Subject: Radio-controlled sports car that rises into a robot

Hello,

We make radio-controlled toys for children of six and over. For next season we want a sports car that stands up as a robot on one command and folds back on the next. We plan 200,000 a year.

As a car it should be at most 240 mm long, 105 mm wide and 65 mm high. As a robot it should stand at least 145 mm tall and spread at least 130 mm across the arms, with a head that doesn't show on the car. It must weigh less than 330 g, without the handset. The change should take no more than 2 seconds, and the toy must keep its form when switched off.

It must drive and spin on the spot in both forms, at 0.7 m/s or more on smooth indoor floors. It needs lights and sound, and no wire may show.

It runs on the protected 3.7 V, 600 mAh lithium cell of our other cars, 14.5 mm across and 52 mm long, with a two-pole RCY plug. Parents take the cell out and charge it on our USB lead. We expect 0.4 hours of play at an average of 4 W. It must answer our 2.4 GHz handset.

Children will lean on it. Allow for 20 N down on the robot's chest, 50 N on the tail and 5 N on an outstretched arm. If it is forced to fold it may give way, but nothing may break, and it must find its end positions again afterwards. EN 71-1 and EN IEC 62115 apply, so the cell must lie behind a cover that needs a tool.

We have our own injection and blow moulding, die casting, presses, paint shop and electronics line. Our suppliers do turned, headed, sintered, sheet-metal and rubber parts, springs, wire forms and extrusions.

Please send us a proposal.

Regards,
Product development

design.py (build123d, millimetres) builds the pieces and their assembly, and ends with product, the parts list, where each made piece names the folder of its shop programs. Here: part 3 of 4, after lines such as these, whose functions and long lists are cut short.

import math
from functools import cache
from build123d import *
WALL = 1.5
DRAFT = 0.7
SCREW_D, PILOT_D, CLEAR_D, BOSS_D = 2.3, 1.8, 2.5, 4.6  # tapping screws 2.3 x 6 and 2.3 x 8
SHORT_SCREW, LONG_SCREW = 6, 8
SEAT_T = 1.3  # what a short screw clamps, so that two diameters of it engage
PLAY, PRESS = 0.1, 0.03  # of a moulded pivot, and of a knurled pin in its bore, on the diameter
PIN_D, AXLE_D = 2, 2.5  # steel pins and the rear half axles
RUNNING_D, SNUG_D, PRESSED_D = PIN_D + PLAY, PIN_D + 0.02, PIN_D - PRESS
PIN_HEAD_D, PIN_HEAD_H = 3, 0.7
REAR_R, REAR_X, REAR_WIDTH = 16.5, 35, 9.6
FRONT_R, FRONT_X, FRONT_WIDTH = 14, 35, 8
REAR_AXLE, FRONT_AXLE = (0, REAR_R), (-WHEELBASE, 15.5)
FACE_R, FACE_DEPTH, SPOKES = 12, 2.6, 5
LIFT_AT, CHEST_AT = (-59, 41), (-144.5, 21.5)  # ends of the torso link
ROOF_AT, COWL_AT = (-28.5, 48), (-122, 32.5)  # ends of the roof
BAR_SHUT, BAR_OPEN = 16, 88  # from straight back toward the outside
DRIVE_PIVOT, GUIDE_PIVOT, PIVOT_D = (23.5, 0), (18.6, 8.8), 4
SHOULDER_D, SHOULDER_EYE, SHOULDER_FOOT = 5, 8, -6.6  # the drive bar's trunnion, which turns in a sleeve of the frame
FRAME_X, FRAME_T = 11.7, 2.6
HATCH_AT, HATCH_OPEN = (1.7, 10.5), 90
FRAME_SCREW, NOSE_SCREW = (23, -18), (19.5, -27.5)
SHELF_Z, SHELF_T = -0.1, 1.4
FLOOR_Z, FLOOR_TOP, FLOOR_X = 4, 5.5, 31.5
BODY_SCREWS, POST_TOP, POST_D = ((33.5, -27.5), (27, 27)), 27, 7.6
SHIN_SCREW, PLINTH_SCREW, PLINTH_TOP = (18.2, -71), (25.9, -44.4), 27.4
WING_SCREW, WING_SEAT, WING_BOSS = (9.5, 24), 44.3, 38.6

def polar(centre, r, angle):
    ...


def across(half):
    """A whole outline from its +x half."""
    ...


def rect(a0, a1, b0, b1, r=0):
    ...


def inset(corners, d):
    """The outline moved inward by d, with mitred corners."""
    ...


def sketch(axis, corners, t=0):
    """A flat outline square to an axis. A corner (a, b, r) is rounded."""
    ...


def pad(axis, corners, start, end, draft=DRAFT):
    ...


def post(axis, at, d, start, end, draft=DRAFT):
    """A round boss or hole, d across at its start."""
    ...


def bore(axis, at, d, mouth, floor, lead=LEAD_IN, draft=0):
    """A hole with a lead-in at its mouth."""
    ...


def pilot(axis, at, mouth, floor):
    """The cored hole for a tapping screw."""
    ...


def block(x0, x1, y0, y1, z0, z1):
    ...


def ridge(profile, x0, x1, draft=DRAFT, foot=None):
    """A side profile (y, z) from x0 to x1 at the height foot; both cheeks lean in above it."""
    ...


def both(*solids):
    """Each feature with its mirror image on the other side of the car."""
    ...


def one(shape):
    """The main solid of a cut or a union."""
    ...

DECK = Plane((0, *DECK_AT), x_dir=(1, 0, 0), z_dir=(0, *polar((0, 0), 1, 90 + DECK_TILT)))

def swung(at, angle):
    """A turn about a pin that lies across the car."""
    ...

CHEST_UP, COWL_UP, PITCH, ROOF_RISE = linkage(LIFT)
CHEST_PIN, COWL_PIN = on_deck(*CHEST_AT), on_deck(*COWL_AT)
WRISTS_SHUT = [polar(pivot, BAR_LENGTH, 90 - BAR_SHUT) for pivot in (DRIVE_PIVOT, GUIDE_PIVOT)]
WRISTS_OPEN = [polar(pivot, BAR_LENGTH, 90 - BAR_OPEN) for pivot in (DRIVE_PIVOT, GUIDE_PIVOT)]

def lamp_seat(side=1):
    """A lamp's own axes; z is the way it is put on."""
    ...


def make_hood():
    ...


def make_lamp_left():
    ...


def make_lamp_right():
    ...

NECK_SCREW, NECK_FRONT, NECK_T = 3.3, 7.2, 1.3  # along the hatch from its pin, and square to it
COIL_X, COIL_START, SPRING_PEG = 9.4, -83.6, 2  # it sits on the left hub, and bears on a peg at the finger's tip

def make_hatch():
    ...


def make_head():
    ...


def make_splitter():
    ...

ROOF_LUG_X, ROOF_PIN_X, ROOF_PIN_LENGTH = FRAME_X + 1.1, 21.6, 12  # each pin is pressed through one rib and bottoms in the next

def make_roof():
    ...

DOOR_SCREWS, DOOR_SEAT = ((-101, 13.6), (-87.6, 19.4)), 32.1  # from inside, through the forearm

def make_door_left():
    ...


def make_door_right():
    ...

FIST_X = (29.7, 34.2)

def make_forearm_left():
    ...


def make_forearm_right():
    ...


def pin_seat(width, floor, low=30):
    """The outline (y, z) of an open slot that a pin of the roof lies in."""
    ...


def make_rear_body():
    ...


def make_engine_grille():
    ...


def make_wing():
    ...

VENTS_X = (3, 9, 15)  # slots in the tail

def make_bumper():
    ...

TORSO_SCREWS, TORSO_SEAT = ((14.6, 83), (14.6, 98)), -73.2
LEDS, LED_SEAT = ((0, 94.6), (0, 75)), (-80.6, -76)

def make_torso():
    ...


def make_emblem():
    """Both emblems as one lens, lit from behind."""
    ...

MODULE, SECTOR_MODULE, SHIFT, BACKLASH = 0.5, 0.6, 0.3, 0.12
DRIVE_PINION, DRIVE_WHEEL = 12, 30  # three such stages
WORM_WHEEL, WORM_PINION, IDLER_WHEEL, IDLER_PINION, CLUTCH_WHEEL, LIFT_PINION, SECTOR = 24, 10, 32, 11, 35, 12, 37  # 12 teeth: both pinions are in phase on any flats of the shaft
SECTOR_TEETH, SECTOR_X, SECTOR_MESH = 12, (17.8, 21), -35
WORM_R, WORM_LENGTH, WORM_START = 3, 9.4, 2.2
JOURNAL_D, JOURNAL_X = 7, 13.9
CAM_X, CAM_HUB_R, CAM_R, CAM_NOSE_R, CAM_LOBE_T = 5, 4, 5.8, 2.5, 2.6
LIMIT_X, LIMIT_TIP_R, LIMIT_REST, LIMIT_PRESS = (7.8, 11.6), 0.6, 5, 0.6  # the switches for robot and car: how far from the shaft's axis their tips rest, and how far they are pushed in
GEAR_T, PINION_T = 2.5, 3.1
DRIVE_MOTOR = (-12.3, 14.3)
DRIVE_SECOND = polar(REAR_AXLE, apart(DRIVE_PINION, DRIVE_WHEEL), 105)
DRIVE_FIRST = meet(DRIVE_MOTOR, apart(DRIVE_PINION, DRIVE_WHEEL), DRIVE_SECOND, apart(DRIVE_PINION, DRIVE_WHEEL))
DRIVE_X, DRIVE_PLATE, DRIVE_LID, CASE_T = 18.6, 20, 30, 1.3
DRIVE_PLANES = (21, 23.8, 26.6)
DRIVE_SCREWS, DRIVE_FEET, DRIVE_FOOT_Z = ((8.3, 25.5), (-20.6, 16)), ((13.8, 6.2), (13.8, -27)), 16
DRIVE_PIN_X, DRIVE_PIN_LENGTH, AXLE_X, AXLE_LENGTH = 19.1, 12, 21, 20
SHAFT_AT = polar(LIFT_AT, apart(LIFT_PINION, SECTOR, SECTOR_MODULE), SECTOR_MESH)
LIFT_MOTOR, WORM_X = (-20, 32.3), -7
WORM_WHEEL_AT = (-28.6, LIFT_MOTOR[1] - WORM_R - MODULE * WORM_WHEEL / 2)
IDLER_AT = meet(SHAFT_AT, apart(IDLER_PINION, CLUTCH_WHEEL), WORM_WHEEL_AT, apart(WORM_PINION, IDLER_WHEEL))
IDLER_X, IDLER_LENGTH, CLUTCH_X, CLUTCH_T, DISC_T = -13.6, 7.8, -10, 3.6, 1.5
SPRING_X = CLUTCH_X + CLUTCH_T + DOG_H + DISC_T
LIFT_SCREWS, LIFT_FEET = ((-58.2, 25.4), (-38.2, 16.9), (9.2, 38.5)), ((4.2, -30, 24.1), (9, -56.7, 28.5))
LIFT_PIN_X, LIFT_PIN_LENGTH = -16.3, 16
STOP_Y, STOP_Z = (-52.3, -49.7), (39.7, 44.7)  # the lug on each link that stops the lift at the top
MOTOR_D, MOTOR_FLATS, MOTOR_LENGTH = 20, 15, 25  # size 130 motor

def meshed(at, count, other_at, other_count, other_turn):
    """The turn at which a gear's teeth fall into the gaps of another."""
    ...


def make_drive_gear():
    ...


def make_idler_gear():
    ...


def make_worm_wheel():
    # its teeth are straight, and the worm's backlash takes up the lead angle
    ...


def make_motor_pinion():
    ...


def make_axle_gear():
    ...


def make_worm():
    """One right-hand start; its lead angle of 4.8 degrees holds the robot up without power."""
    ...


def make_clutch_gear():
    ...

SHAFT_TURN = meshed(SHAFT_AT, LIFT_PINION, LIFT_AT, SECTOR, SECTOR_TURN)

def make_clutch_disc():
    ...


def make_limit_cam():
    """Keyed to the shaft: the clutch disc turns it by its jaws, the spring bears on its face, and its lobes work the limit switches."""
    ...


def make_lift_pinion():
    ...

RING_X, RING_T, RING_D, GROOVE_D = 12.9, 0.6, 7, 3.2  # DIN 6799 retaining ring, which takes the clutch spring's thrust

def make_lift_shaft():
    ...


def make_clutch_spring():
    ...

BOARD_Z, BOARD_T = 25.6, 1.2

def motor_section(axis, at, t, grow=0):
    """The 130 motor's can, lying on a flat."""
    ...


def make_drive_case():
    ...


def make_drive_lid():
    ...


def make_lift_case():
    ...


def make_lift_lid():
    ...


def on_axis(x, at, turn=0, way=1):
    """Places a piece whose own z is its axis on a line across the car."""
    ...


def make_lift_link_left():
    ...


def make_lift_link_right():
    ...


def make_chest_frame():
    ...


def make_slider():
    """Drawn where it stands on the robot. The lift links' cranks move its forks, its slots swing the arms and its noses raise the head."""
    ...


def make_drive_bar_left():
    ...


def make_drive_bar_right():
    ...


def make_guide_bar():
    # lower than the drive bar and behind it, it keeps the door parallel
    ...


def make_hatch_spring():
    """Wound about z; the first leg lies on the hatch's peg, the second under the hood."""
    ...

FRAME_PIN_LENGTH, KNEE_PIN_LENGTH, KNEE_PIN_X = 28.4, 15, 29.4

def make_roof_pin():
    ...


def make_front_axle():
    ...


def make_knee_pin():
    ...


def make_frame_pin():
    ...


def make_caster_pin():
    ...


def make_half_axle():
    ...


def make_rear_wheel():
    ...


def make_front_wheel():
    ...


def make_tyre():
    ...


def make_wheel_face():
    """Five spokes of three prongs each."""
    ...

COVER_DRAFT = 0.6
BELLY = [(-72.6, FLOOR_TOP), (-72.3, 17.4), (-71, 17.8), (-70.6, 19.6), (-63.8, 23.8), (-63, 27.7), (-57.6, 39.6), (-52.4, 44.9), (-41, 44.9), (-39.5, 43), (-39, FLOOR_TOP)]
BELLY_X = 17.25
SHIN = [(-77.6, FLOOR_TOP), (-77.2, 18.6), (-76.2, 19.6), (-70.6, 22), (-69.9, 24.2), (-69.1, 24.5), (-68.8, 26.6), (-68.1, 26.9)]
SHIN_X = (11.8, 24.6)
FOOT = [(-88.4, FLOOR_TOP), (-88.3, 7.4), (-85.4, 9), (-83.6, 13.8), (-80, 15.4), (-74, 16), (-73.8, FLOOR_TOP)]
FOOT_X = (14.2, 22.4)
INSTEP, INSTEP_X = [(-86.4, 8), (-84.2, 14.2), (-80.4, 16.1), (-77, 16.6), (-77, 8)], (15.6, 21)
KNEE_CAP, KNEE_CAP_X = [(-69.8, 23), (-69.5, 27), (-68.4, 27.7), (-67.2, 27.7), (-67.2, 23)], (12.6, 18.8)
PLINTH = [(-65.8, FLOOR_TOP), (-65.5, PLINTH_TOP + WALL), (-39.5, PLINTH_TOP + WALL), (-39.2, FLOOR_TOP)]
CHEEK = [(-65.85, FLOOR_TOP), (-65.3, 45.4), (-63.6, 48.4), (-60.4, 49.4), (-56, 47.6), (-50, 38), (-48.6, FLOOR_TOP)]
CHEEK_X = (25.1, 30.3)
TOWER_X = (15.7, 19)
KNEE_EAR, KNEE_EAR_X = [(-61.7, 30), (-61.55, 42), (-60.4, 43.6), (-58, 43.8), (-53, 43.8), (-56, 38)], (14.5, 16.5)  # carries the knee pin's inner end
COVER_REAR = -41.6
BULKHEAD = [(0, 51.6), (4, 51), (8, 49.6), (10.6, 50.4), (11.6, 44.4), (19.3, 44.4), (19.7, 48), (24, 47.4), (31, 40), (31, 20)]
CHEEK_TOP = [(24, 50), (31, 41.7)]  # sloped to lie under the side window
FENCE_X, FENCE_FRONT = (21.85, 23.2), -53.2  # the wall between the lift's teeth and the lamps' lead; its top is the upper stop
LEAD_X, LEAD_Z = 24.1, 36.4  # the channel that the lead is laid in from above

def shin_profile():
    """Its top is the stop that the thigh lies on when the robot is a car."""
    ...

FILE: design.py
def cover_bodies(depth=0):
    """The blocks of the leg cover, or the rooms depth inside them, which are open below."""
    def hollow(profile, x0, x1, wall=1):
        sunk = inset(profile, depth * wall)
        sunk = [(sunk[0][0] - 0.06, 0), *sunk[1:-1], (sunk[-1][0] + 0.06, 0)] if depth else profile
        return ridge(sunk, x0 + depth * wall, x1 - depth * wall, COVER_DRAFT, FLOOR_TOP)

    shin = [SHIN[0], (-77.2, 19), (-70, 22.4), (-68.2, PLINTH_TOP), (-54, PLINTH_TOP), (-53.5, FLOOR_TOP)] if depth else shin_profile()
    (x0, z0), (x1, z1) = CHEEK_TOP
    cheek = one(hollow(CHEEK, CHEEK_X[0] - 0.4, CHEEK_X[1], 0.9).cut(pad("y", [(x0, z0 - 1.4 * depth), (x1, z1 - 1.4 * depth), (x1, 60), (x0, 60)], -70, -40, 0)))
    return [hollow(BELLY, -BELLY_X, BELLY_X, 0.94), hollow(PLINTH, -CHEEK_X[1] + 0.05, CHEEK_X[1] - 0.05, 0.96), *both(hollow(shin, *SHIN_X), hollow(FOOT, *FOOT_X), cheek)]


def cover_openings():
    """The open back, the way for the lift's pinions, and the notches that sit on the lift case's bearings"""
    y, z = SHAFT_AT
    r = JOURNAL_D / 2 + 1.5
    return [ridge([(COVER_REAR - 0.6, 0), (COVER_REAR, 43), (-37, 43), (-37, 0)], -15.9, 15.9, COVER_DRAFT), ridge([(COVER_REAR - 0.4, 0), (COVER_REAR, PLINTH_TOP), (-37, PLINTH_TOP), (-37, 0)], -28.8, 28.8, COVER_DRAFT),
            pad("x", [(y - r - 0.2, 15), (y - r, z + r, r - 0.1), (y + r, z + r, r - 0.1), (y + r + 0.2, 15)], -SECTOR_X[1] - 0.7, SECTOR_X[1] + 0.7, 0)]


def sector_slot():
    return ridge([(-65.6, PLINTH_TOP - 2), (-65.9, 40), (-50, 40), (-50.2, PLINTH_TOP - 2)], SECTOR_X[0] - 0.35, SECTOR_X[1] + 0.35, -COVER_DRAFT)


def tower():
    y, z = ROOF_AT
    return [(-42.1, PLINTH_TOP + 1), (-41.9, 44), (y - 5.4, z - 2), (y - 3, z + 1.6), (y + 1.9, z + 1.6), (y + 2.4, z), (y + 2.5, z - 4), (y - 3, 38.4), (-38.8, 38.2), (-39.7, PLINTH_TOP + 1)]


def knee_boss():
    """Fills the cheek round the knee pin"""
    y, z = LIFT_AT
    return one(pad("z", rect(CHEEK_X[0], CHEEK_X[1], y - 2, y + 2), z - 2.2, 50, -DRAFT) & cover_bodies(WALL / 2)[-2])


def make_leg_cover():
    with BuildPart() as cover:
        add(cover_bodies())
        add(both(ridge(INSTEP, *INSTEP_X, 4), ridge(KNEE_CAP, *KNEE_CAP_X, 4)))
        add(both(sector_slot()), mode=Mode.SUBTRACT)
        add(both(ridge(KNEE_EAR, *KNEE_EAR_X, COVER_DRAFT)))
        add(both(pad("z", rect(*FENCE_X, FENCE_FRONT, COVER_REAR + 1), STOP_Z[0], PLINTH_TOP + 1, -0.55)))  # it also keeps the pinion on its shaft
        add(both(pad("z", rect(FENCE_X[0] + 0.5, CHEEK_X[0] + 0.6, STOP_Y[0] + 0.4, STOP_Y[1] - 0.4), PLINTH_TOP + 1, LEAD_Z - 0.5)))
        add(pad("z", rect(-CHEEK_X[1] + 0.5, CHEEK_X[1] - 0.5, COVER_REAR + 0.2, COVER_REAR + 1.8), PLINTH_TOP + 1, 54, COVER_DRAFT) & pad("y", across(BULKHEAD), -45, -35, 0))
        add(cover_bodies(WALL), mode=Mode.SUBTRACT)
        add(both(knee_boss()))
        add(pad("z", rect(LEAD_X - 0.9, LEAD_X + 0.9, COVER_REAR - 0.1, COVER_REAR + 3), STOP_Z[0] + 0.1, 52, -DRAFT), mode=Mode.SUBTRACT)
        add(both(ridge(tower(), TOWER_X[0] - 0.05, TOWER_X[1] + 0.1, COVER_DRAFT)))
        add([*cover_openings(), *both(nose_tie(0.25))], mode=Mode.SUBTRACT)
        add(both(one(post("z", SHIN_SCREW, BOSS_D, SHIN_POST, 26, -DRAFT) & cover_bodies(WALL / 2)[2])))
        toe = pad("y", rect(16.4, 20.2, 5, 6.5), -89, -87.9, 0)
        add(both(toe, pilot("z", SHIN_SCREW, SHIN_POST, 19.6), post("z", PLINTH_SCREW, CLEAR_D, 20, 31, 0)), mode=Mode.SUBTRACT)
        add(both(post("z", PLINTH_SCREW, 4.8, PLINTH_TOP + SEAT_T, PLINTH_TOP + 2, 0), bore("x", LIFT_AT, PRESSED_D, KNEE_PIN_X, 14), post("x", LIFT_AT, PIN_HEAD_D + 0.3, KNEE_PIN_X, 32, 0)), mode=Mode.SUBTRACT)
        add(both(pad("x", pin_seat(SNUG_D + 0.04, ROOF_AT[1] - SNUG_D / 2, 54), TOWER_X[0] - 1, TOWER_X[1] + 1, 0)), mode=Mode.SUBTRACT)
    return cover.part


# ================================================================ chassis, battery door and caster
SHIN_POST = 9.5
BAY_X, BAY_Y, BAY_TOP = 27, (-62.5, -42.4), 20.3  # for a 14500 cell and its plug
PARTITION_Y, PARTITION_Z = (-47.8, -46.66), 15  # the cell's plug and its loose lead lie behind it
LEAD_WINDOW, LEAD_SLIT_Z = 7.4, 17.2  # the lead's socket is dropped through the bay's roof, and its wires are pushed into a slit of the rear wall
DOOR_SCREW, DOOR_TAB, CUP_R, CUP_TOP = (0, -66), 5, 3.5, 7.3  # the screw's head is sunk in a cup of the door
DOOR_SCREW_D, DOOR_SCREW_LENGTH, KEEPER_D, KEEPER_T, INSERT_Z, INSERT_LENGTH = 2, 8, 4.5, 0.5, 11, 3  # M2 in a brass insert; a retaining washer keeps it in the door
CASTER_AT, CASTER_Z, CASTER_TOP, TRAIL, ROLLER_R, ROLLER_WIDTH = (0, -88), 8.3, 10.4, 6, 3.25, 2.6
FORK_WIDTH, FORK_TOP, THRUST_D = 6.4, 5.2, 3.6  # only the small thrust collar touches the chassis
KING_D, KING_LENGTH, KING_THREAD_D, KING_THREAD = 2.5, 5, 2, 3.8  # the shoulder screw that the caster swivels on, greased
KING_FOOT = CASTER_TOP + 0.2 - KING_LENGTH
NOSE_REAR, NOSE_X, NOSE_WALL = -74.6, 11.5, -82  # the plate that carries the caster, and how far forward its side walls reach
KING_RIM, NOSE_WEBS = 11.4, ((0, 14.4), (34, 17), (-34, 17))  # the rim round the king pin's head, and the heading and length of each web behind it
FLOOR_RIBS = ((0, 18.2, 2.6), (42, 24.4, 8.6), (90, 9, 6), (270, 6, 2.6))  # round each drive's middle foot: heading, length, height
SILL_X, SILL_END, SILL_TOP = 32.9, 23.4, 10  # the upstand along the floor's edge, behind each rear wheel
BAY_TIE = [(26.3, -41.4), (27.7, -41.4), (32.4, -30.4), (31, -30.2)]  # the rib that carries it on to the battery bay
RAMP = [(21, FLOOR_Z), (27, 11.2), (31.4, 11.2)]
TAIL_BOSS, TAIL_BOSS_FOOT = tuple(-v for v in DRIVE_FEET[1]), 7.8  # the right drive's rear post goes on under the ramp and shuts its screw's point in
SOLE = [(0, NOSE_REAR), (NOSE_X - 0.5, NOSE_REAR), (NOSE_X - 0.5, -77.7), (FOOT_X[0], -77.7), (FOOT_X[0], -88.4), (FOOT_X[1], -88.4), (FOOT_X[1], -77.7), (SHIN_X[1], -77.6), (SHIN_X[1], -71.4), (26.4, -71), (26.4, -66), (CHEEK_X[1], -65.9),
        (CHEEK_X[1], -40), (FLOOR_X, -36), (35.6, -31.6), (35.6, -23.4), (SILL_X, -20.7), (SILL_X, SILL_END), (FLOOR_X, SILL_END + 1.4), (FLOOR_X, 31.4), (0, 31.4)]
SPEAKER_AT, SPEAKER_D, SPEAKER_H = (-17.6, -28.8), 23, 5
SWITCH_AT, SWITCH_Z, SWITCH_HOLES, SWITCH_TRAVEL = (19.4, -36), 11, 15, 3
BOARD_SCREWS = ((27.4, 15.4), (-6.6, 27.4))


def floor_profile(depth):
    """All that lies under the floor's underside, raised by depth."""
    return [(-120, -20), (-120, FLOOR_Z + depth), *[(y - 0.45 * depth * (k < 2) + 30 * (k == 2), z + depth) for k, (y, z) in enumerate(RAMP)], (RAMP[-1][0] + 30, -20)]


def bay(depth=0):
    return pad("z", inset(rect(-BAY_X, BAY_X, *BAY_Y), -depth), FLOOR_Z + 0.5 * (depth > 0) - (depth == 0), BAY_TOP + depth * 0.73, 0.55)

def screw_wells():
    """Hollow posts that screws from below sit in: (place, top)."""
    return [*[((side * x, y), POST_TOP) for x, y in BODY_SCREWS for side in (1, -1)], *[((side * SHIN_SCREW[0], SHIN_SCREW[1]), SHIN_POST) for side in (1, -1)]]


def chassis_bosses():
    """Posts that screws from above go into: (place, foot, top)."""
    feet = [(side * x, side * y) for x, y in DRIVE_FEET for side in (1, -1)]
    out = [(at, TAIL_BOSS_FOOT if at == TAIL_BOSS else FLOOR_Z, DRIVE_FOOT_Z) for at in feet]
    out += [((x, y), FLOOR_Z if y > BAY_Y[1] else BAY_TOP, z) for x, y, z in LIFT_FEET] + [(at, FLOOR_Z, BOARD_Z) for at in BOARD_SCREWS]
    out += [((side * PLINTH_SCREW[0], PLINTH_SCREW[1]), BAY_TOP, PLINTH_TOP) for side in (1, -1)]
    return out + [((SWITCH_AT[0] + side * SWITCH_HOLES / 2, SWITCH_AT[1]), FLOOR_Z, SWITCH_Z) for side in (1, -1)]


def boss_cores():
    """The tall posts are cored from below, up to their screws' holes."""
    return [post("z", at, 2.3, top - LONG_SCREW, 0, -0.55) for at, foot, top in chassis_bosses() if top - foot > 10]


def door_seat(gap=0, z=(3, FLOOR_TOP)):
    x, (front, rear), ear = BAY_X + 0.7 - gap, (BAY_Y[0] - 0.7 + gap, BAY_Y[1] + 0.7 - gap), CUP_R + 0.2 - gap
    return pad("z", across([(ear, DOOR_SCREW[1] - ear, ear - 0.1), (ear, front), (x, front, 0.6), (x, rear, 0.6)]), *z, 0)


def nose_tie(gap=0):
    """The rib from the caster's plate back to the battery bay, or its notch in the leg cover"""
    return pad("z", rect(NOSE_X - 1.45 - gap, NOSE_X - 0.15 + gap, NOSE_REAR + 1, BAY_Y[0] - 1), FLOOR_Z + 1, CASTER_Z + 1 + gap, 0.55)


def cup_room(grow, low, high):
    """The pocket for the door's cup, or the dome over it."""
    r = CUP_R + 0.2 + grow
    return pad("z", across([(r, DOOR_SCREW[1] - r, r - 0.1), (r, BAY_Y[0] + 1)]), low, high, 0)


def make_chassis():
    y, u = CASTER_AT[1], SWITCH_AT[0]
    with BuildPart() as chassis:
        add(pad("z", across(SOLE), 0, 20, 0) & pad("x", floor_profile(WALL), -40, 40, 0))
        add([bay(WALL), cup_room(1.2, FLOOR_TOP - 0.5, CUP_TOP + 1.4), post("z", DOOR_SCREW, KEEPER_D + 3, CUP_TOP + 1, INSERT_Z + 1.2),
             post("z", DOOR_SCREW, 6.2, INSERT_Z, INSERT_Z + INSERT_LENGTH + 2.2)])
        add([post("z", at, POST_D, FLOOR_Z, top, 0.55) for at, top in screw_wells()] + [post("z", at, BOSS_D - 0.3, top, foot + 0.4, -DRAFT) for at, foot, top in chassis_bosses()])
        back = DRIVE_X - MOTOR_LENGTH - 2.1  # a rib behind each drive motor holds it in its case
        add([pad("z", rect(back - 1.6, back + 0.08, DRIVE_MOTOR[0] - 2.4, DRIVE_MOTOR[0] + 2.4), FLOOR_Z + 1, DRIVE_MOTOR[1] + 2, 0.55).rotate(Axis.Z, turn) for turn in (0, 180)])
        add([pad("z", rect(SPEAKER_D / 2 + 0.1, SPEAKER_D / 2 + 1.3, -2, 2), FLOOR_Z + 1, FLOOR_TOP + 2, 0).moved(Location(SPEAKER_AT, turn)) for turn in (-35, 80, 140, 215)])
        ribs = [pad("z", rect(0, long, -0.7, 0.7), FLOOR_Z + 1, FLOOR_TOP + high, 0.55).moved(Location(DRIVE_FEET[0], turn)) for turn, long, high in FLOOR_RIBS]
        ribs += [pad("z", rect(x - 4.4, x + 4.4, at - 0.72, at + 0.72), FLOOR_Z + 1, DRIVE_FOOT_Z - 1, 0.55) for x, at in DRIVE_FEET]  # the wheels' loads tilt these posts
        add([rib.rotate(Axis.Z, turn) for rib in ribs for turn in (0, 180)])
        add(both(pad("z", rect(FLOOR_X + 0.05, SILL_X - 0.05, BODY_SCREWS[0][1] + 3, SILL_END - 0.1), FLOOR_Z + 1, SILL_TOP, 0.55), nose_tie(), pad("z", BAY_TIE, FLOOR_Z + 1, SILL_TOP, 0.55)))
        foot_x, foot_y, foot_z = LIFT_FEET[1]  # a grid of ribs spreads the lift's thrust over the battery bay
        grid = [*[rect(foot_x + k - 0.7, foot_x + k + 0.7, BAY_Y[0] - 1.1, BAY_Y[1] + 1.1) for k in (-4.4, 0, 4.4)], rect(foot_x - 8, foot_x + 8, foot_y - 0.7, foot_y + 0.7)]
        add([pad("z", rib, BAY_TOP + 0.7, foot_z - 4, 0.55) for rib in grid])
        add(pad("x", floor_profile(0), -50, 50, 0), mode=Mode.SUBTRACT)
        add(post("z", TAIL_BOSS, BOSS_D - 0.3, RAMP[-1][1], TAIL_BOSS_FOOT))
        add(pad("z", across([(3.6, y - 3.6, 3), (4.4, y + 2), (9, y + 3), (NOSE_X, NOSE_WALL), (NOSE_X, NOSE_REAR + 1.4)]), CASTER_Z, CASTER_Z + WALL, 0))
        add(both(pad("y", [(NOSE_X - 1.4, FLOOR_Z), (NOSE_X + 0.06, FLOOR_Z), (NOSE_X, CASTER_Z), (NOSE_X - WALL, CASTER_Z)], NOSE_WALL, NOSE_REAR + 1.4, 0)))
        add([pad("z", rect(0.4 - NOSE_X, NOSE_X - 0.4, NOSE_REAR - 0.05, NOSE_REAR + 1.5), FLOOR_Z + 0.5, CASTER_Z + 1), post("z", CASTER_AT, 7.1, CASTER_Z + 0.5, KING_RIM), post("z", CASTER_AT, 6.8, CASTER_Z + 0.5, KING_FOOT)])
        add([ridge([(3, CASTER_Z + 1), (3.1, KING_RIM - 0.3), (long, 12.4), (long + 0.1, CASTER_Z + 1)], -0.62, 0.62).moved(Location(CASTER_AT, turn)) for turn, long in NOSE_WEBS])
        add([bay(), door_seat(), cup_room(0, 3, CUP_TOP), block(-DOOR_TAB - 0.3, DOOR_TAB + 0.3, BAY_Y[1] - 1, BAY_Y[1] + WALL + 0.05, 3, FLOOR_TOP + 2.2)], mode=Mode.SUBTRACT)
        add([pad("z", rect(u - LEAD_WINDOW / 2, u + LEAD_WINDOW / 2, PARTITION_Y[1], BAY_Y[1] - 0.1), BAY_TOP - 1, BAY_TOP + 2, 0), pad("z", rect(u - 0.62, u + 0.62, BAY_Y[1] - 1, BAY_Y[1] + 2), LEAD_SLIT_Z, 24, -0.55)], mode=Mode.SUBTRACT)
        add(pad("z", rect(-BAY_X, BAY_X, *PARTITION_Y), BAY_TOP + 0.1, PARTITION_Z, 0.55))
        add([post("z", at, 4.8, top - WALL, 0, -0.55) for at, top in screw_wells()] + [post("z", at, CLEAR_D, 0, 40, 0) for at, top in screw_wells()], mode=Mode.SUBTRACT)
        add([pilot("z", at, top, max(foot + 1, top - LONG_SCREW - 0.5)) for at, foot, top in chassis_bosses()] + boss_cores(), mode=Mode.SUBTRACT)
        add([post("z", DOOR_SCREW, KEEPER_D + 0.4, CUP_TOP, INSERT_Z), bore("z", DOOR_SCREW, DOOR_SCREW_D + 1, INSERT_Z, INSERT_Z + INSERT_LENGTH + 1, 0.2)], mode=Mode.SUBTRACT)
        holes = [SPEAKER_AT, *[polar(SPEAKER_AT, 3.6, k * 60) for k in range(6)], *[polar(SPEAKER_AT, 7.2, k * 30) for k in range(12)]]
        add([post("z", at, 1.8, 3, 7, 0) for at in holes] + [bore("z", CASTER_AT, KING_D + PLAY, CASTER_TOP, 3), post("z", CASTER_AT, 5.1, CASTER_TOP, 13, 0)], mode=Mode.SUBTRACT)
        knob = 1.5 + SWITCH_TRAVEL / 2 + 0.3
        add(pad("z", rect(SWITCH_AT[0] - knob, SWITCH_AT[0] + knob, SWITCH_AT[1] - 1.8, SWITCH_AT[1] + 1.8), 3, 7, 0), mode=Mode.SUBTRACT)
    return chassis.part


def make_battery_door():
    low, rear = FLOOR_Z + 0.05, BAY_Y[1]
    with BuildPart() as door:
        add([door_seat(0.2, (low, FLOOR_TOP)), post("z", DOOR_SCREW, 2 * CUP_R - 0.1, FLOOR_TOP, CUP_TOP, 0)])
        add(post("z", DOOR_SCREW, 4.8, 0, CUP_TOP - SEAT_T, 0), mode=Mode.SUBTRACT)
        add(pad("x", [(rear - 1.6, FLOOR_TOP - 0.3), (rear - 1.6, FLOOR_TOP + 1.2), (rear + 2.8, FLOOR_TOP + 1.2), (rear + 3, FLOOR_TOP + 0.1), (rear + 0.5, FLOOR_TOP + 0.1), (rear + 0.5, FLOOR_TOP - 0.3)], -DOOR_TAB, DOOR_TAB, 0))
        add([post("z", DOOR_SCREW, DOOR_SCREW_D + 0.4, 0, 9, 0), *[pad("z", rect(-8, 8, y, y + 1), 3, low + 0.4, 0) for y in (-60, -58, -56)]], mode=Mode.SUBTRACT)
    return door.part


def make_caster_fork():
    cheek = [(-3.2, FORK_TOP), (-3.1, 1.2), (TRAIL + 1.2, 1), (TRAIL + 2.3, 2.2), (TRAIL + 2.4, FORK_TOP + 0.4), (TRAIL - 1.4, FORK_TOP + 0.4), (TRAIL - 1.9, FORK_TOP)]
    with BuildPart() as fork:
        add([ridge(cheek, -FORK_WIDTH / 2, FORK_WIDTH / 2, -DRAFT, FORK_TOP), post("z", (0, 0), THRUST_D, FORK_TOP, KING_FOOT, 0)])
        add(pad("z", rect(-ROLLER_WIDTH / 2 - 0.2, ROLLER_WIDTH / 2 + 0.2, TRAIL - ROLLER_R - 0.4, TRAIL + 4), FORK_TOP + 1, 0, -DRAFT), mode=Mode.SUBTRACT)
        add([bore("z", (0, 0), 1.55, KING_FOOT, 0, 0.2), bore("x", (TRAIL, ROLLER_R), PRESSED_D, FORK_WIDTH / 2, -5)], mode=Mode.SUBTRACT)
    return fork.part


def make_caster_roller():
    with BuildPart() as roller:
        Cylinder(ROLLER_R, ROLLER_WIDTH)
        fillet(roller.edges().filter_by(GeomType.CIRCLE), 1)
        Hole(RUNNING_D / 2)
    return roller.part


# ================================================================ board
BOARD = [(-16.2, 12, 1), (4.8, 12, 1), (4.8, -26.4, 1), (1.2, -26.4, 1), (1.2, -33.6, 1), (5.4, -33.6, 1), (5.4, -40.8, 1), (15.4, -40.8, 1), (15.4, -27, 1), (16.2, -26, 1), (16.2, 11.6, 1),
         (31, 11.6, 1), (31, 22.6, 1), (22.6, 22.6, 1), (22.6, 31, 1), (-16.2, 31, 1)]
BOARD_HOLES = (*BOARD_SCREWS, LIFT_FEET[0][:2])  # the third screw also holds a foot of the lift case
SUPPLY_AT, SOUND_AT = (10.5, -19), (-11.6, 15.2)  # the sockets of supply and speaker, each of a series that no other lead mates with
SOCKETS = {"lamps": (11.2, -32.2), "left motor": (10.5, 7), "right motor": (20, 15.2), "lift motor": (-3, 15.2)}
LIMIT_Y, LIMIT_BODY = SHAFT_AT[0] + LIMIT_REST + 1.3, (3.4, 5, 7.4)  # the front of the limit switches, and their width, length and height
AERIAL_PAD = (13.9, 23)


def make_board():
    with BuildPart() as board:
        extrude(sketch("z", BOARD), BOARD_T, dir=(0, 0, 1))
        with Locations(*BOARD_HOLES):
            Hole(CLEAR_D / 2)
    return board.part


# ================================================================ bought parts
def screw(shank, head_d, head_h):
    """A pan head with a cross recess, on a shank given as (r, z) from its tip."""
    with BuildPart() as part:
        with BuildSketch(Plane.XZ):
            Polygon((0, shank[0][1]), *shank, (head_d / 2, head_h - 0.8), (head_d / 2 - 0.75, head_h), (0, head_h), align=None)
        revolve(axis=Axis.Z)
        with BuildSketch(Plane.XY.offset(head_h)):
            Rectangle(2.4, 0.5)
            Rectangle(0.5, 2.4)
        extrude(amount=-1, mode=Mode.SUBTRACT)
    return part.part


def make_screw(length):
    return screw([(0.25, -length), (SCREW_D / 2, 1.84 - length), (SCREW_D / 2, 0), (2.2, 0)], 4.4, 1.9)


def make_washer_head_screw():
    return screw([(0.25, -SHORT_SCREW), (SCREW_D / 2, 1.84 - SHORT_SCREW), (SCREW_D / 2, 0), (3.3, 0), (3.3, 0.5), (2.2, 0.6)], 4.4, 1.9)


def make_shoulder_screw():
    end = -KING_LENGTH - KING_THREAD
    return screw([(0.6, end), (KING_THREAD_D / 2, end + 0.6), (KING_THREAD_D / 2, -KING_LENGTH), (KING_D / 2, -KING_LENGTH), (KING_D / 2, 0), (2.4, 0)], 4.8, 1.7)


def make_machine_screw():
    return screw([(0.75, -DOOR_SCREW_LENGTH), (DOOR_SCREW_D / 2, 0.25 - DOOR_SCREW_LENGTH), (DOOR_SCREW_D / 2, 0), (2, 0)], 4, 1.6)


def make_insert():
    with BuildPart() as insert:
        Cylinder((DOOR_SCREW_D + 1) / 2, INSERT_LENGTH, align=(Align.CENTER, Align.CENTER, Align.MAX))
        Hole(DOOR_SCREW_D / 2)
    return insert.part


def make_dowel(length):
    with BuildPart() as dowel:
        Cylinder(PIN_D / 2, length, align=(Align.CENTER, Align.CENTER, Align.MIN))
        chamfer(dowel.edges().filter_by(GeomType.CIRCLE), 0.2)
    return dowel.part


def make_retaining_ring():
    with BuildPart() as ring:
        with BuildSketch():
            Circle(RING_D / 2)
            Circle(GROOVE_D / 2, mode=Mode.SUBTRACT)
            Polygon((0, -1.35), (1.6, -1.35), (RING_D / 2, -2), (RING_D / 2, 2), (1.6, 1.35), (0, 1.35), align=None, mode=Mode.SUBTRACT)
        extrude(amount=RING_T)
    return ring.part


def make_retaining_washer():
    """Its bore is drawn as the screw's thread leaves it."""
    with BuildPart() as washer:
        Cylinder(KEEPER_D / 2, KEEPER_T, align=(Align.CENTER, Align.CENTER, Align.MIN))
        Hole(DOOR_SCREW_D / 2)
    return washer.part


def make_motor():
    with BuildPart() as motor:
        extrude(motor_section("z", (0, 0), 0), MOTOR_LENGTH, dir=(0, 0, -1))
        add([post("z", (0, 0), 10, -MOTOR_LENGTH, -MOTOR_LENGTH - 2, 0), post("z", (0, 0), 6, 0, 1.6, 0)])
        add(post("z", (0, 0), PIN_D + 0.05, 2, -MOTOR_LENGTH, 0), mode=Mode.SUBTRACT)
    return motor.part


def make_motor_shaft():
    with BuildPart() as shaft:
        add(post("z", (0, 0), PIN_D, 0.1 - MOTOR_LENGTH, 9.5, 0))
        chamfer(shaft.edges().sort_by(Axis.Z)[-1], 0.2)
    return shaft.part


CELL_D, CELL_LENGTH = 14.5, 52  # size 14500 with its protection board


def make_cell():
    with BuildPart() as cell:
        Cylinder(CELL_D / 2, CELL_LENGTH)
        fillet(cell.edges().filter_by(GeomType.CIRCLE), 0.8)
    return cell.part


def make_speaker():
    with BuildPart() as speaker:
        with BuildSketch(Plane.XZ):
            Polygon((0, 0.8), (SPEAKER_D / 2 - 1.6, 0.8), (SPEAKER_D / 2 - 1.6, 0), (SPEAKER_D / 2, 0), (SPEAKER_D / 2, 2.4), (7, 3), (7, SPEAKER_H), (0, SPEAKER_H), align=None)
        revolve(axis=Axis.Z)
    return speaker.part


def make_switch():
    """Its flange lies on z = 0, its knob points down."""
    with BuildPart() as switch:
        add([block(-9.7, 9.7, -2.8, 2.8, 0, 0.5), block(-5.2, 5.2, -2.8, 2.8, 0, 5.5), *[block(x - 0.3, x + 0.3, -0.8, 0.8, 5.5, 8) for x in (-3, 0, 3)]])
        add([block(-1.5 - SWITCH_TRAVEL / 2, 1.5 + SWITCH_TRAVEL / 2, -1.55, 1.55, -1, 2.05), *[post("z", (side * SWITCH_HOLES / 2, 0), CLEAR_D, -1, 1, 0) for side in (1, -1)]], mode=Mode.SUBTRACT)
    return switch.part


def make_switch_knob():
    with BuildPart() as knob:
        add(block(-1.5, 1.5, -1.5, 1.5, FLOOR_Z - 0.8 - SWITCH_Z, 2))
    return knob.part


def make_limit_switch():
    """It stands on z = 0 with its front on y = 0."""
    width, length, height = LIMIT_BODY
    with BuildPart() as switch:
        add(block(-width / 2, width / 2, 0, length, 0, height))
        add(post("y", (0, SHAFT_AT[1] - BOARD_Z - BOARD_T), 2 * LIMIT_TIP_R + 0.06, 0, 3.6, 0), mode=Mode.SUBTRACT)
    return switch.part


def make_limit_plunger():
    """From its tip along +z."""
    with BuildPart() as plunger:
        add(post("z", (0, 0), 2 * LIMIT_TIP_R, LIMIT_TIP_R, 4, 0))
        with Locations((0, 0, LIMIT_TIP_R)):
            Sphere(LIMIT_TIP_R)
    return plunger.part


PH, XH = (5.9, 4.5, 6, 7.6), (7.4, 5.75, 7, 9.8)  # JST sockets of two poles: width, depth, height, and height with the plug
RCY = (6.6, 4, 13, 22)  # the JST RCY in-line pair, likewise
ZH, ZH_PITCH = (4.5, 3.5, 4.5, 5.6, 3.5), 1.5  # the JST ZH pair, likewise, and how deep its plug goes in


def make_socket(width, depth, height, mated, deep=4.6):
    with BuildPart() as socket:
        add(block(-width / 2, width / 2, -depth / 2, depth / 2, 0, height))
        add([block(0.5 - width / 2, width / 2 - 0.5, 0.5 - depth / 2, depth / 2 - 0.5, height - deep, mated), block(-0.55, 0.55, -depth, 0, height - deep + 1, mated)], mode=Mode.SUBTRACT)
    return socket.part


def make_plug(width, depth, height, mated, deep=4.6):
    with BuildPart() as plug:
        add([block(0.48 - width / 2, width / 2 - 0.48, 0.48 - depth / 2, depth / 2 - 0.48, height - deep, height), block(-0.5, 0.5, -depth / 2, 0, height - deep + 1.2, mated)])
        add(block(0.05 - width / 2, width / 2 - 0.05, 0.5 - depth / 2, depth / 2, height, mated))
    return plug.part


def make_led():
    with BuildPart() as led:
        add([block(-1.5, 1.5, -0.25, 0.25, -4, 0), post("z", (0, 0), 3.8, 0, 1, 0), post("z", (0, 0), 3, 1, 3.66, 0)])
        with Locations((0, 0, 3.66)):
            Sphere(1.5)
    return led.part


def make_tail_led():
    """In its holder, which hangs from z = 0; it shines along +y, with its tip on y = 0."""
    with BuildPart() as led:
        add([block(-2.2, 2.2, -6, -2, -5.4, 0), post("y", (0, -3.4), 3, -2.5, -0.8, 0), post("y", (0, -3.4), 3, -0.8, 0, 40)])
    return led.part


# ================================================================ where the pieces stand on the robot
SIDES = (1, -1)  # left, right
UP, DOWN, AHEAD, BACK, LEFT, RIGHT = (0, 0, 1), (0, 0, -1), (0, -1, 0), (0, 1, 0), (1, 0, 0), (-1, 0, 0)
END_PLAY = 0.1
HERE = Location()
CHEST = Location((0, CHEST_UP[0] - CHEST_AT[0], CHEST_UP[1] - CHEST_AT[1])) * swung(CHEST_AT, PITCH)
ON_DECK = CHEST * DECK.location
ARMS = [ON_DECK * Location((side * (WRISTS_OPEN[0][0] - WRISTS_SHUT[0][0]), WRISTS_OPEN[0][1] - WRISTS_SHUT[0][1], 0)) * DECK.location.inverse() for side in SIDES]
DRIVES = [HERE, Location((0, 0, 0), 180)]
NECK = ON_DECK * Location((0, *HATCH_AT))
LIFT_MOTOR_PLACE = Plane((WORM_X, *LIFT_MOTOR), x_dir=LEFT, z_dir=AHEAD).location
CASTER = Location(CASTER_AT)
SWITCH = Location((*SWITCH_AT, SWITCH_Z))
CELL_AT = (BAY_Y[0] + CELL_D / 2 + 0.25, FLOOR_TOP + CELL_D / 2)
BAY_SOCKET = Plane((-8, -45, FLOOR_TOP + 1.2 + RCY[0] / 2), x_dir=UP, z_dir=LEFT).location  # it lies on the door's tab
SUPPLY_SOCKET = Location((*SUPPLY_AT, BOARD_Z + BOARD_T))
SPEAKER_SOCKET = Location((*SOUND_AT, BOARD_Z + BOARD_T))
LIMIT_TIPS = [(x, SHAFT_AT[0] + LIMIT_REST + pressed, SHAFT_AT[1]) for x, pressed in zip(LIMIT_X, (LIMIT_PRESS, 0))]
BOARD_SOCKETS = [Location((*at, BOARD_Z + BOARD_T)) for at in SOCKETS.values()]

SECOND_TURN = meshed(DRIVE_SECOND, DRIVE_PINION, REAR_AXLE, DRIVE_WHEEL, 0)
FIRST_TURN = meshed(DRIVE_FIRST, DRIVE_PINION, DRIVE_SECOND, DRIVE_WHEEL, SECOND_TURN)
MOTOR_TURN = meshed(DRIVE_MOTOR, DRIVE_PINION, DRIVE_FIRST, DRIVE_WHEEL, FIRST_TURN)
IDLER_TURN = meshed(IDLER_AT, IDLER_PINION, SHAFT_AT, CLUTCH_WHEEL, SHAFT_TURN)
WORM_WHEEL_TURN = meshed(WORM_WHEEL_AT, WORM_PINION, IDLER_AT, IDLER_WHEEL, IDLER_TURN)
WORM_TURN = 96 - 360 * (LIFT_MOTOR[0] - WORM_START - WORM_WHEEL_AT[0]) / (math.pi * MODULE) - (WORM_WHEEL_TURN - 90) * WORM_WHEEL - 180


def driven(at, way):
    """Places a screw or pin whose head bears at a point and whose shank points that way."""
    return Plane(at, z_dir=-Vector(*way)).location


def point(place, *at):
    return [round(v, 3) for v in (place * Location(at)).position]


def way(place, *along):
    return [round(v, 5) for v in (place * Location(along)).position - place.position]


if __name__ == "__main__":
    long_screw, short_screw, frame_pin, front_axle = make_screw(LONG_SCREW), make_screw(SHORT_SCREW), make_frame_pin(), make_front_axle()
    limit_switch, limit_plunger, washer_head_screw = make_limit_switch(), make_limit_plunger(), make_washer_head_screw()
    motor, motor_shaft, socket, plug, drive_gear, wheel_face = make_motor(), make_motor_shaft(), make_socket(*PH), make_plug(*PH), make_drive_gear(), make_wheel_face()
    drive_case, drive_lid, drive_pin, motor_pinion, axle_gear = make_drive_case(), make_drive_lid(), make_dowel(DRIVE_PIN_LENGTH), make_motor_pinion(), make_axle_gear()
    half_axle, rear_wheel, tyre, front_wheel, guide_bar = make_half_axle(), make_rear_wheel(), make_tyre(), make_front_wheel(), make_guide_bar()
    lift_pin, lift_pinion, knee_pin, roof_pin, led = make_dowel(LIFT_PIN_LENGTH), make_lift_pinion(), make_knee_pin(), make_roof_pin(), make_led()
    assembly = Compound(children=[
        HERE * make_chassis(),  # Chassis-1
        HERE * make_battery_door(),  # Battery door-1
        driven((*DOOR_SCREW, CUP_TOP - SEAT_T), UP) * make_machine_screw(),  # Battery screw-1
        Location((*DOOR_SCREW, INSERT_Z - KEEPER_T)) * make_retaining_washer(),  # Retaining washer-1
        driven((*DOOR_SCREW, INSERT_Z), UP) * make_insert(),  # Battery insert-1
        on_axis(0, CELL_AT) * make_cell(),  # Cell-1
        BAY_SOCKET * make_socket(*RCY),  # Cell socket-1
        BAY_SOCKET * make_plug(*RCY),  # Cell plug-1
        SWITCH * make_switch(),  # Switch-1
        SWITCH * Location((SWITCH_TRAVEL / 2, 0, 0)) * make_switch_knob(),  # Switch knob-1
        *[SWITCH * Location((side * SWITCH_HOLES / 2, 0, 0.5)) * short_screw for side in SIDES],  # Switch screw
        Location((*SPEAKER_AT, FLOOR_TOP)) * make_speaker(),  # Speaker-1
        Location((0, 0, BOARD_Z)) * make_board(),  # Board-1
        *[Location((*at, BOARD_Z + BOARD_T)) * short_screw for at in BOARD_SCREWS],  # Board screw
        *[place * socket for place in BOARD_SOCKETS],  # Socket
        *[place * plug for place in BOARD_SOCKETS],  # Plug
        SUPPLY_SOCKET * make_socket(*XH),  # Supply socket-1
        SUPPLY_SOCKET * make_plug(*XH),  # Supply plug-1
        SPEAKER_SOCKET * make_socket(*ZH),  # Speaker socket-1
        SPEAKER_SOCKET * make_plug(*ZH),  # Speaker plug-1
        *[Location((x, LIMIT_Y, BOARD_Z + BOARD_T)) * limit_switch for x in LIMIT_X],  # Limit switch
        *[Plane(tip, x_dir=LEFT, z_dir=BACK).location * limit_plunger for tip in LIMIT_TIPS],  # Limit plunger
        Location((VENTS_X[0], BOARD[-1][1], BOARD_Z)) * make_tail_led(),  # Tail LED-1
        CASTER * make_caster_fork(),  # Caster fork-1
        CASTER * on_axis(0, (TRAIL, ROLLER_R)) * make_caster_roller(),  # Caster roller-1
        CASTER * on_axis(FORK_WIDTH / 2, (TRAIL, ROLLER_R)) * make_caster_pin(),  # Caster pin-1
        CASTER * Location((0, 0, KING_FOOT + KING_LENGTH)) * make_shoulder_screw(),  # Caster screw-1
        *[place * drive_case for place in DRIVES],  # Drive case
        *[place * drive_lid for place in DRIVES],  # Drive lid
        *[place * driven((DRIVE_LID + CASE_T, *at), RIGHT) * long_screw for place in DRIVES for at in DRIVE_SCREWS],  # Drive lid screw
        *[place * Location((*at, DRIVE_FOOT_Z + WALL)) * long_screw for place in DRIVES for at in DRIVE_FEET],  # Drive foot screw
        *[place * on_axis(DRIVE_PIN_X, at) * drive_pin for place in DRIVES for at in (DRIVE_FIRST, DRIVE_SECOND)],  # Drive pin
        *[place * on_axis(DRIVE_X, DRIVE_MOTOR) * motor for place in DRIVES],  # Drive motor
        *[place * on_axis(DRIVE_X, DRIVE_MOTOR) * motor_shaft for place in DRIVES],  # Drive motor shaft
        *[place * on_axis(DRIVE_PLANES[0] + GEAR_T - PINION_T, DRIVE_MOTOR, MOTOR_TURN) * motor_pinion for place in DRIVES],  # Motor pinion
        *[place * on_axis(DRIVE_PLANES[0], DRIVE_FIRST, FIRST_TURN) * drive_gear for place in DRIVES],  # First gear
        *[place * on_axis(DRIVE_PLANES[1], DRIVE_SECOND, SECOND_TURN) * drive_gear for place in DRIVES],  # Second gear
        *[place * on_axis(DRIVE_PLANES[2], REAR_AXLE) * axle_gear for place in DRIVES],  # Axle gear
        *[place * on_axis(AXLE_X + AXLE_LENGTH, REAR_AXLE) * half_axle for place in DRIVES],  # Half axle
        *[place * on_axis(REAR_X, REAR_AXLE) * rear_wheel for place in DRIVES],  # Rear wheel
        *[place * on_axis(REAR_X, REAR_AXLE) * tyre for place in DRIVES],  # Tyre
        *[place * on_axis(REAR_X + REAR_WIDTH - FACE_DEPTH, REAR_AXLE, 90) * wheel_face for place in DRIVES],  # Rear wheel face
        HERE * make_lift_case(),  # Lift case-1
        HERE * make_lift_lid(),  # Lift lid-1
        *[driven((WORM_X + 2.6, *at), RIGHT) * long_screw for at in LIFT_SCREWS],  # Lift lid screw
        *[Location((x, y, z + WALL + over)) * long_screw for (x, y, z), over in zip(LIFT_FEET, (BOARD_T, 0))],  # Lift foot screw
        *[on_axis(LIFT_PIN_X, at) * lift_pin for at in (IDLER_AT, WORM_WHEEL_AT)],  # Lift pin
        LIFT_MOTOR_PLACE * motor,  # Lift motor-1
        LIFT_MOTOR_PLACE * motor_shaft,  # Lift motor shaft-1
        LIFT_MOTOR_PLACE * Location((0, 0, WORM_START), WORM_TURN) * make_worm(),  # Worm-1
        on_axis(WORM_X + GEAR_T / 2, WORM_WHEEL_AT, WORM_WHEEL_TURN, -1) * make_worm_wheel(),  # Worm wheel-1
        on_axis(IDLER_X, IDLER_AT, IDLER_TURN) * make_idler_gear(),  # Idler gear-1
        on_axis(0, SHAFT_AT, SHAFT_TURN) * make_lift_shaft(),  # Lift shaft-1
        on_axis(CLUTCH_X, SHAFT_AT, SHAFT_TURN) * make_clutch_gear(),  # Clutch gear-1
        on_axis(CLUTCH_X + CLUTCH_T, SHAFT_AT, SHAFT_TURN) * make_clutch_disc(),  # Clutch disc-1
        on_axis(SPRING_X, SHAFT_AT) * make_clutch_spring(),  # Clutch spring-1
        on_axis(CAM_X, SHAFT_AT, SHAFT_TURN) * make_limit_cam(),  # Limit cam-1
        on_axis(RING_X, SHAFT_AT, 180) * make_retaining_ring(),  # Clutch ring-1
        *[on_axis(side * JOURNAL_X, SHAFT_AT, SHAFT_TURN, side) * lift_pinion for side in SIDES],  # Lift pinion
        HERE * make_leg_cover(),  # Leg cover-1
        *[driven((side * SHIN_SCREW[0], SHIN_SCREW[1], SHIN_POST - WALL), UP) * long_screw for side in SIDES],  # Shin screw
        *[Location((side * PLINTH_SCREW[0], PLINTH_SCREW[1], PLINTH_TOP + SEAT_T)) * short_screw for side in SIDES],  # Plinth screw
        HERE * make_bumper(),  # Bumper-1
        HERE * make_rear_body(),  # Rear body-1
        HERE * make_engine_grille(),  # Engine grille-1
        HERE * make_wing(),  # Wing-1
        *[driven((side * WING_SCREW[0], WING_SCREW[1], WING_BOSS - SEAT_T), UP) * short_screw for side in SIDES],  # Wing screw
        *[driven((side * x, y, POST_TOP - WALL), UP) * long_screw for x, y in BODY_SCREWS for side in SIDES],  # Body screw
        HERE * make_lift_link_left(),  # Left link-1
        HERE * make_lift_link_right(),  # Right link-1
        *[on_axis(side * KNEE_PIN_X, LIFT_AT, 0, side) * knee_pin for side in SIDES],  # Knee pin
        HERE * make_torso(),  # Torso-1
        HERE * make_emblem(),  # Emblem-1
        *[Plane((x, y + 1, z), x_dir=LEFT, z_dir=AHEAD).location * led for (x, z), y in zip(LEDS, LED_SEAT)],  # LED
        *[driven((side * x, TORSO_SEAT + SEAT_T, z), AHEAD) * short_screw for side in SIDES for x, z in TORSO_SCREWS],  # Torso screw
        swung(ROOF_AT, -ROOF_RISE) * make_roof(),  # Roof-1
        *[on_axis(side * ROOF_PIN_X, ROOF_AT, 0, side) * roof_pin for side in SIDES],  # Roof pin
        ON_DECK * make_chest_frame(),  # Chest frame-1
        ON_DECK * on_axis(FRAME_X + FRAME_T, COWL_PIN) * frame_pin,  # Cowl pin-1
        ON_DECK * make_slider(),  # Slider-1
        ON_DECK * make_hood(),  # Hood-1
        CHEST * lamp_seat(1).location * make_lamp_left(),  # Left lamp-1
        CHEST * lamp_seat(-1).location * make_lamp_right(),  # Right lamp-1
        ON_DECK * make_splitter(),  # Splitter-1
        *[ON_DECK * driven((side * FRAME_SCREW[0], FRAME_SCREW[1], SHELF_Z - SHELF_T), UP) * long_screw for side in SIDES],  # Frame screw
        *[ON_DECK * driven((side * NOSE_SCREW[0], NOSE_SCREW[1], SHELF_Z - SHELF_T - 1.3), UP) * long_screw for side in SIDES],  # Nose screw
        ON_DECK * swung(HATCH_AT, -HATCH_OPEN) * make_hatch(),  # Hatch-1
        NECK * make_head(),  # Head-1
        NECK * driven((0, -NECK_FRONT, NECK_SCREW), BACK) * long_screw,  # Neck screw-1
        ON_DECK * on_axis(FRAME_X + FRAME_T, HATCH_AT) * frame_pin,  # Hatch pin-1
        ON_DECK * on_axis(COIL_X, HATCH_AT, COIL_START) * make_hatch_spring(),  # Hatch spring-1
        ON_DECK * Location(DRIVE_PIVOT, 90 - BAR_OPEN) * make_drive_bar_left(),  # Left drive bar-1

        ON_DECK * Location((-DRIVE_PIVOT[0], DRIVE_PIVOT[1]), 90 + BAR_OPEN) * make_drive_bar_right(),  # Right drive bar-1
        *[ON_DECK * Location((side * GUIDE_PIVOT[0], GUIDE_PIVOT[1]), 90 - side * BAR_OPEN) * guide_bar for side in SIDES],  # Guide bar
        *[ON_DECK * driven((side * DRIVE_PIVOT[0], DRIVE_PIVOT[1], SHOULDER_FOOT), UP) * washer_head_screw for side in SIDES],  # Shoulder screw
        ARMS[0] * make_forearm_left(),  # Left forearm-1
        ARMS[1] * make_forearm_right(),  # Right forearm-1
        ARMS[0] * make_door_left(),  # Left door-1
        ARMS[1] * make_door_right(),  # Right door-1
        *[arm * driven((side * DOOR_SEAT, *at), (side, 0, 0)) * short_screw for arm, side in zip(ARMS, SIDES) for at in DOOR_SCREWS],  # Door screw
        *[arm * on_axis(side * (FIST_X[0] + 0.9 - END_PLAY), FRONT_AXLE, 0, -side) * front_axle for arm, side in zip(ARMS, SIDES)],  # Front axle
        *[arm * on_axis(side * FRONT_X, FRONT_AXLE, 0, side) * front_wheel for arm, side in zip(ARMS, SIDES)],  # Front wheel
        *[arm * on_axis(side * (FRONT_X + FRONT_WIDTH - FACE_DEPTH), FRONT_AXLE, 90, side) * wheel_face for arm, side in zip(ARMS, SIDES)],  # Front wheel face
    ])

    def copies(name, *numbers):
        return [f"{name}-{k}" for k in numbers or (1,)]

    def made(folder, material, finish, **more):
        return {"folder": folder, "material": material, "finish": finish, **more}

    def hinge(name, on, moves, at, axis=LEFT, **more):
        return {"name": name, "type": "hinge", "on": on, "moves": moves, "at": list(at), "axis": list(axis), **more}

    def put(names, origin, travel, **more):
        return {"put": [names] if isinstance(names, str) else names, "from": list(origin), "travel": travel, **more}

    def core(colour, first, last, *points, d=0.8):
        """One wire through points, which lie on the base unless they name a body; first and last are its headings at the ends."""
        bodies, spots = [p[3] if len(p) > 3 else "base" for p in points], [Vector(*p[:3]) for p in points]
        ways = [Vector(*first), *[(b - a).normalized() + (c - b).normalized() for a, b, c in zip(spots, spots[1:], spots[2:])], Vector(*last)]
        return {"d": d, "finish": f"{colour} plastic", "through": [[body, [round(v, 2) for v in p], [round(v, 3) for v in w.normalized()]] for body, p, w in zip(bodies, spots, ways)]}

    def twin(first, last, *stations, colours=("red", "black"), d=0.8):
        """Two wires side by side; a station is its middle, the red wire's offset from it, and perhaps a body."""
        return [core(colour, first, last, *[(*(Vector(*at) + Vector(*off) * side), *body) for at, off, *body in stations], d=d) for colour, side in zip(colours, SIDES)]

    def lead_loop(r):
        """The loose lead's turn behind its socket."""
        x, y, z = point(BAY_SOCKET, 4.25, 0, 0)
        return [(u, y, v) for u, v in (polar((x, z), r, angle) for angle in range(270, 89, -45))]

    def tapping(d, start, end):
        return [{"male": True, "d": d, "pitch": -round(0.45 * d, 2), "from": [0, 0, start], "to": [0, 0, end]}]

    def plug_top(name):
        return (*SOCKETS[name], BOARD_Z + BOARD_T + PH[3]), (-1, 0, 0)

    ORANGE, BLACK, SILVER, NATURAL = "#ff4a12 plastic", "black plastic", "silver paint", "white plastic"
    MOTOR, SLIDE_SWITCH = "brushed DC motor, size 130, 3.7 V 1 W, 8000 rpm, with knurled shaft and 100 nF capacitor", "slide switch, 1 pole, 3 A 6 V, flange with holes 15 apart"
    SOCKET = {"bought": "JST PH socket B2B-PH-K, 2 poles, 2 A", "material": "PA6", "finish": NATURAL, "grams": 0.1}
    PLUG = {"bought": "JST PH plug PHR-2, 2 poles, 2 A", "material": "PA6", "finish": NATURAL, "grams": 0.1}
    LIMIT = "detector switch with side plunger, 1 pole, 50 mA 12 V, board mounting"
    GEARS, STEEL = "acetal (POM)", "cold-heading steel C10C"
    DECK_UP, DECK_DOWN, DECK_BACK = way(ON_DECK, *UP), way(ON_DECK, *DOWN), way(ON_DECK, *BACK)
    NAMED = [(1, "left", 1), (2, "right", -1)]
    TERMINAL_Z, SUPPLY_TOP, SUPPLY_WIRE = SWITCH_Z + 8, BOARD_Z + BOARD_T + XH[3], 1.2
    LEGS = [((x, y + 5, z), (1.2, 0, 0), "torso") for (x, z), y in zip(LEDS, LED_SEAT)]

    product = {
        "name": "Transforming radio-controlled car",
        "yearly": 200000,
        "pieces": {
            **{name: made(name.lower().replace(" ", "_"), "ABS", ORANGE) for name in ("Hood", "Hatch", "Roof", "Rear body", "Left door", "Right door", "Left forearm", "Right forearm")},
            **{name: made(name.lower().replace(" ", "_"), "ABS", BLACK) for name in (
                "Chassis", "Battery door", "Leg cover", "Bumper", "Engine grille", "Wing", "Splitter", "Rear wheel", "Front wheel")},
            **{name: made(name.lower().replace(" ", "_"), "PA6", BLACK) for name in ("Drive case", "Drive lid", "Lift case", "Lift lid")},
            **{name: made(name.lower().replace(" ", "_"), "ABS", SILVER) for name in ("Torso", "Left lamp", "Right lamp")},
            "Head": made("head", "ABS", "#8a8a90 paint"),
            "Rear wheel face": made("wheel_face", "ABS", SILVER),
            "Front wheel face": made("wheel_face", "ABS", SILVER),
            "Emblem": made("emblem", "PS", "#c8182d plastic"),
            "Tyre": made("tyre", "TPE", "black rubber"),
            **{name: made(name.lower().replace(" ", "_"), "acetal (POM)", BLACK) for name in ("Left link", "Right link", "Left drive bar", "Right drive bar", "Guide bar", "Caster fork", "Caster roller")},
            "Chest frame": made("chest_frame", "PA6", ORANGE),  # nylon, as its pegs take the knocks on the arms
            "Slider": made("slider", "acetal (POM)", ORANGE),
            **{name: made(name.lower().replace(" ", "_"), GEARS, NATURAL) for name in ("Motor pinion", "Axle gear", "Worm", "Idler gear", "Clutch gear", "Limit cam", "Lift pinion")},
            **{name: made(name.lower().replace(" ", "_"), "PA6", NATURAL) for name in ("Worm wheel", "Clutch disc")},  # nylon where it slides on acetal
            "First gear": made("drive_gear", GEARS, NATURAL),
            "Second gear": made("drive_gear", GEARS, NATURAL),
            **{name: made("frame_pin", STEEL, "blackened steel") for name in ("Hatch pin", "Cowl pin")},
            **{name: made(name.lower().replace(" ", "_"), STEEL, "blackened steel") for name in ("Knee pin", "Roof pin", "Caster pin", "Front axle")},
            **{name: made(name.lower().replace(" ", "_"), STEEL, "zinc steel") for name in ("Half axle", "Lift shaft")},
            "Clutch spring": made("clutch_spring", "spring steel", "steel"),
            "Hatch spring": made("hatch_spring", "spring steel", "steel", flexible=True),
            "Board": made("board", "FR4", "green plastic"),
            **{f"{name} screw": {"bought": f"TAPPING {SCREW_D}x{LONG_SCREW}"} for name in ("Drive lid", "Drive foot", "Lift lid", "Lift foot", "Shin", "Body", "Frame", "Nose", "Neck")},
            **{f"{name} screw": {"bought": f"TAPPING {SCREW_D}x{SHORT_SCREW}"} for name in ("Switch", "Board", "Plinth", "Wing", "Torso", "Door")},
            "Shoulder screw": {"bought": f"washer-head tapping screw {SCREW_D} x {SHORT_SCREW}", "material": "steel", "finish": "zinc steel", "grams": 0.4, "threads": tapping(SCREW_D, 0, -SHORT_SCREW)},
            "Caster screw": {"bought": f"shoulder screw for plastics, pan head, shoulder {KING_D} x {KING_LENGTH}, thread {KING_THREAD_D} x {KING_THREAD}, case-hardened", "material": "steel",
                             "finish": "blackened steel", "grams": 0.5, "threads": tapping(KING_THREAD_D, -KING_LENGTH, -KING_LENGTH - KING_THREAD)},
            "Battery screw": {"bought": f"ISO7045 M{DOOR_SCREW_D}x{DOOR_SCREW_LENGTH}"},
            "Battery insert": {"bought": f"INSERT M{DOOR_SCREW_D}x{INSERT_LENGTH}"},
            "Retaining washer": {"bought": f"nylon retaining washer for M{DOOR_SCREW_D} screws, {KEEPER_D} x {KEEPER_T}", "material": "PA6", "finish": NATURAL, "grams": 0.01,
                                 "threads": [{"male": False, "d": DOOR_SCREW_D, "pitch": 0.4, "from": [0, 0, 0], "to": [0, 0, KEEPER_T]}]},
            "Clutch ring": {"bought": f"DIN6799 {GROOVE_D}"},
            **{f"{name} pin": {"bought": f"ISO2338 {PIN_D}x{length}"} for name, length in (("Drive", DRIVE_PIN_LENGTH), ("Lift", LIFT_PIN_LENGTH))},
            **{f"{name} motor": {"bought": MOTOR, "material": "steel", "finish": "zinc steel", "grams": 16} for name in ("Drive", "Lift")},
            **{f"{name} motor shaft": {"bought": MOTOR, "material": "steel", "finish": "steel", "grams": 0.9} for name in ("Drive", "Lift")},
            "Cell": {"bought": "Li-ion cell 14500, 3.7 V 600 mAh, with protection board, thermistor and lead", "material": "steel", "finish": "blue plastic", "grams": 20},
            "Socket": SOCKET, "Plug": PLUG,
            "Supply socket": {**SOCKET, "bought": "JST XH socket B2B-XH-A, 2 poles, 3 A", "grams": 0.25},
            "Supply plug": {**PLUG, "bought": "JST XH plug XHP-2, 2 poles, 3 A", "grams": 0.2},
            "Speaker socket": {**SOCKET, "bought": "JST ZH socket B2B-ZR, 2 poles, 1 A", "grams": 0.07},
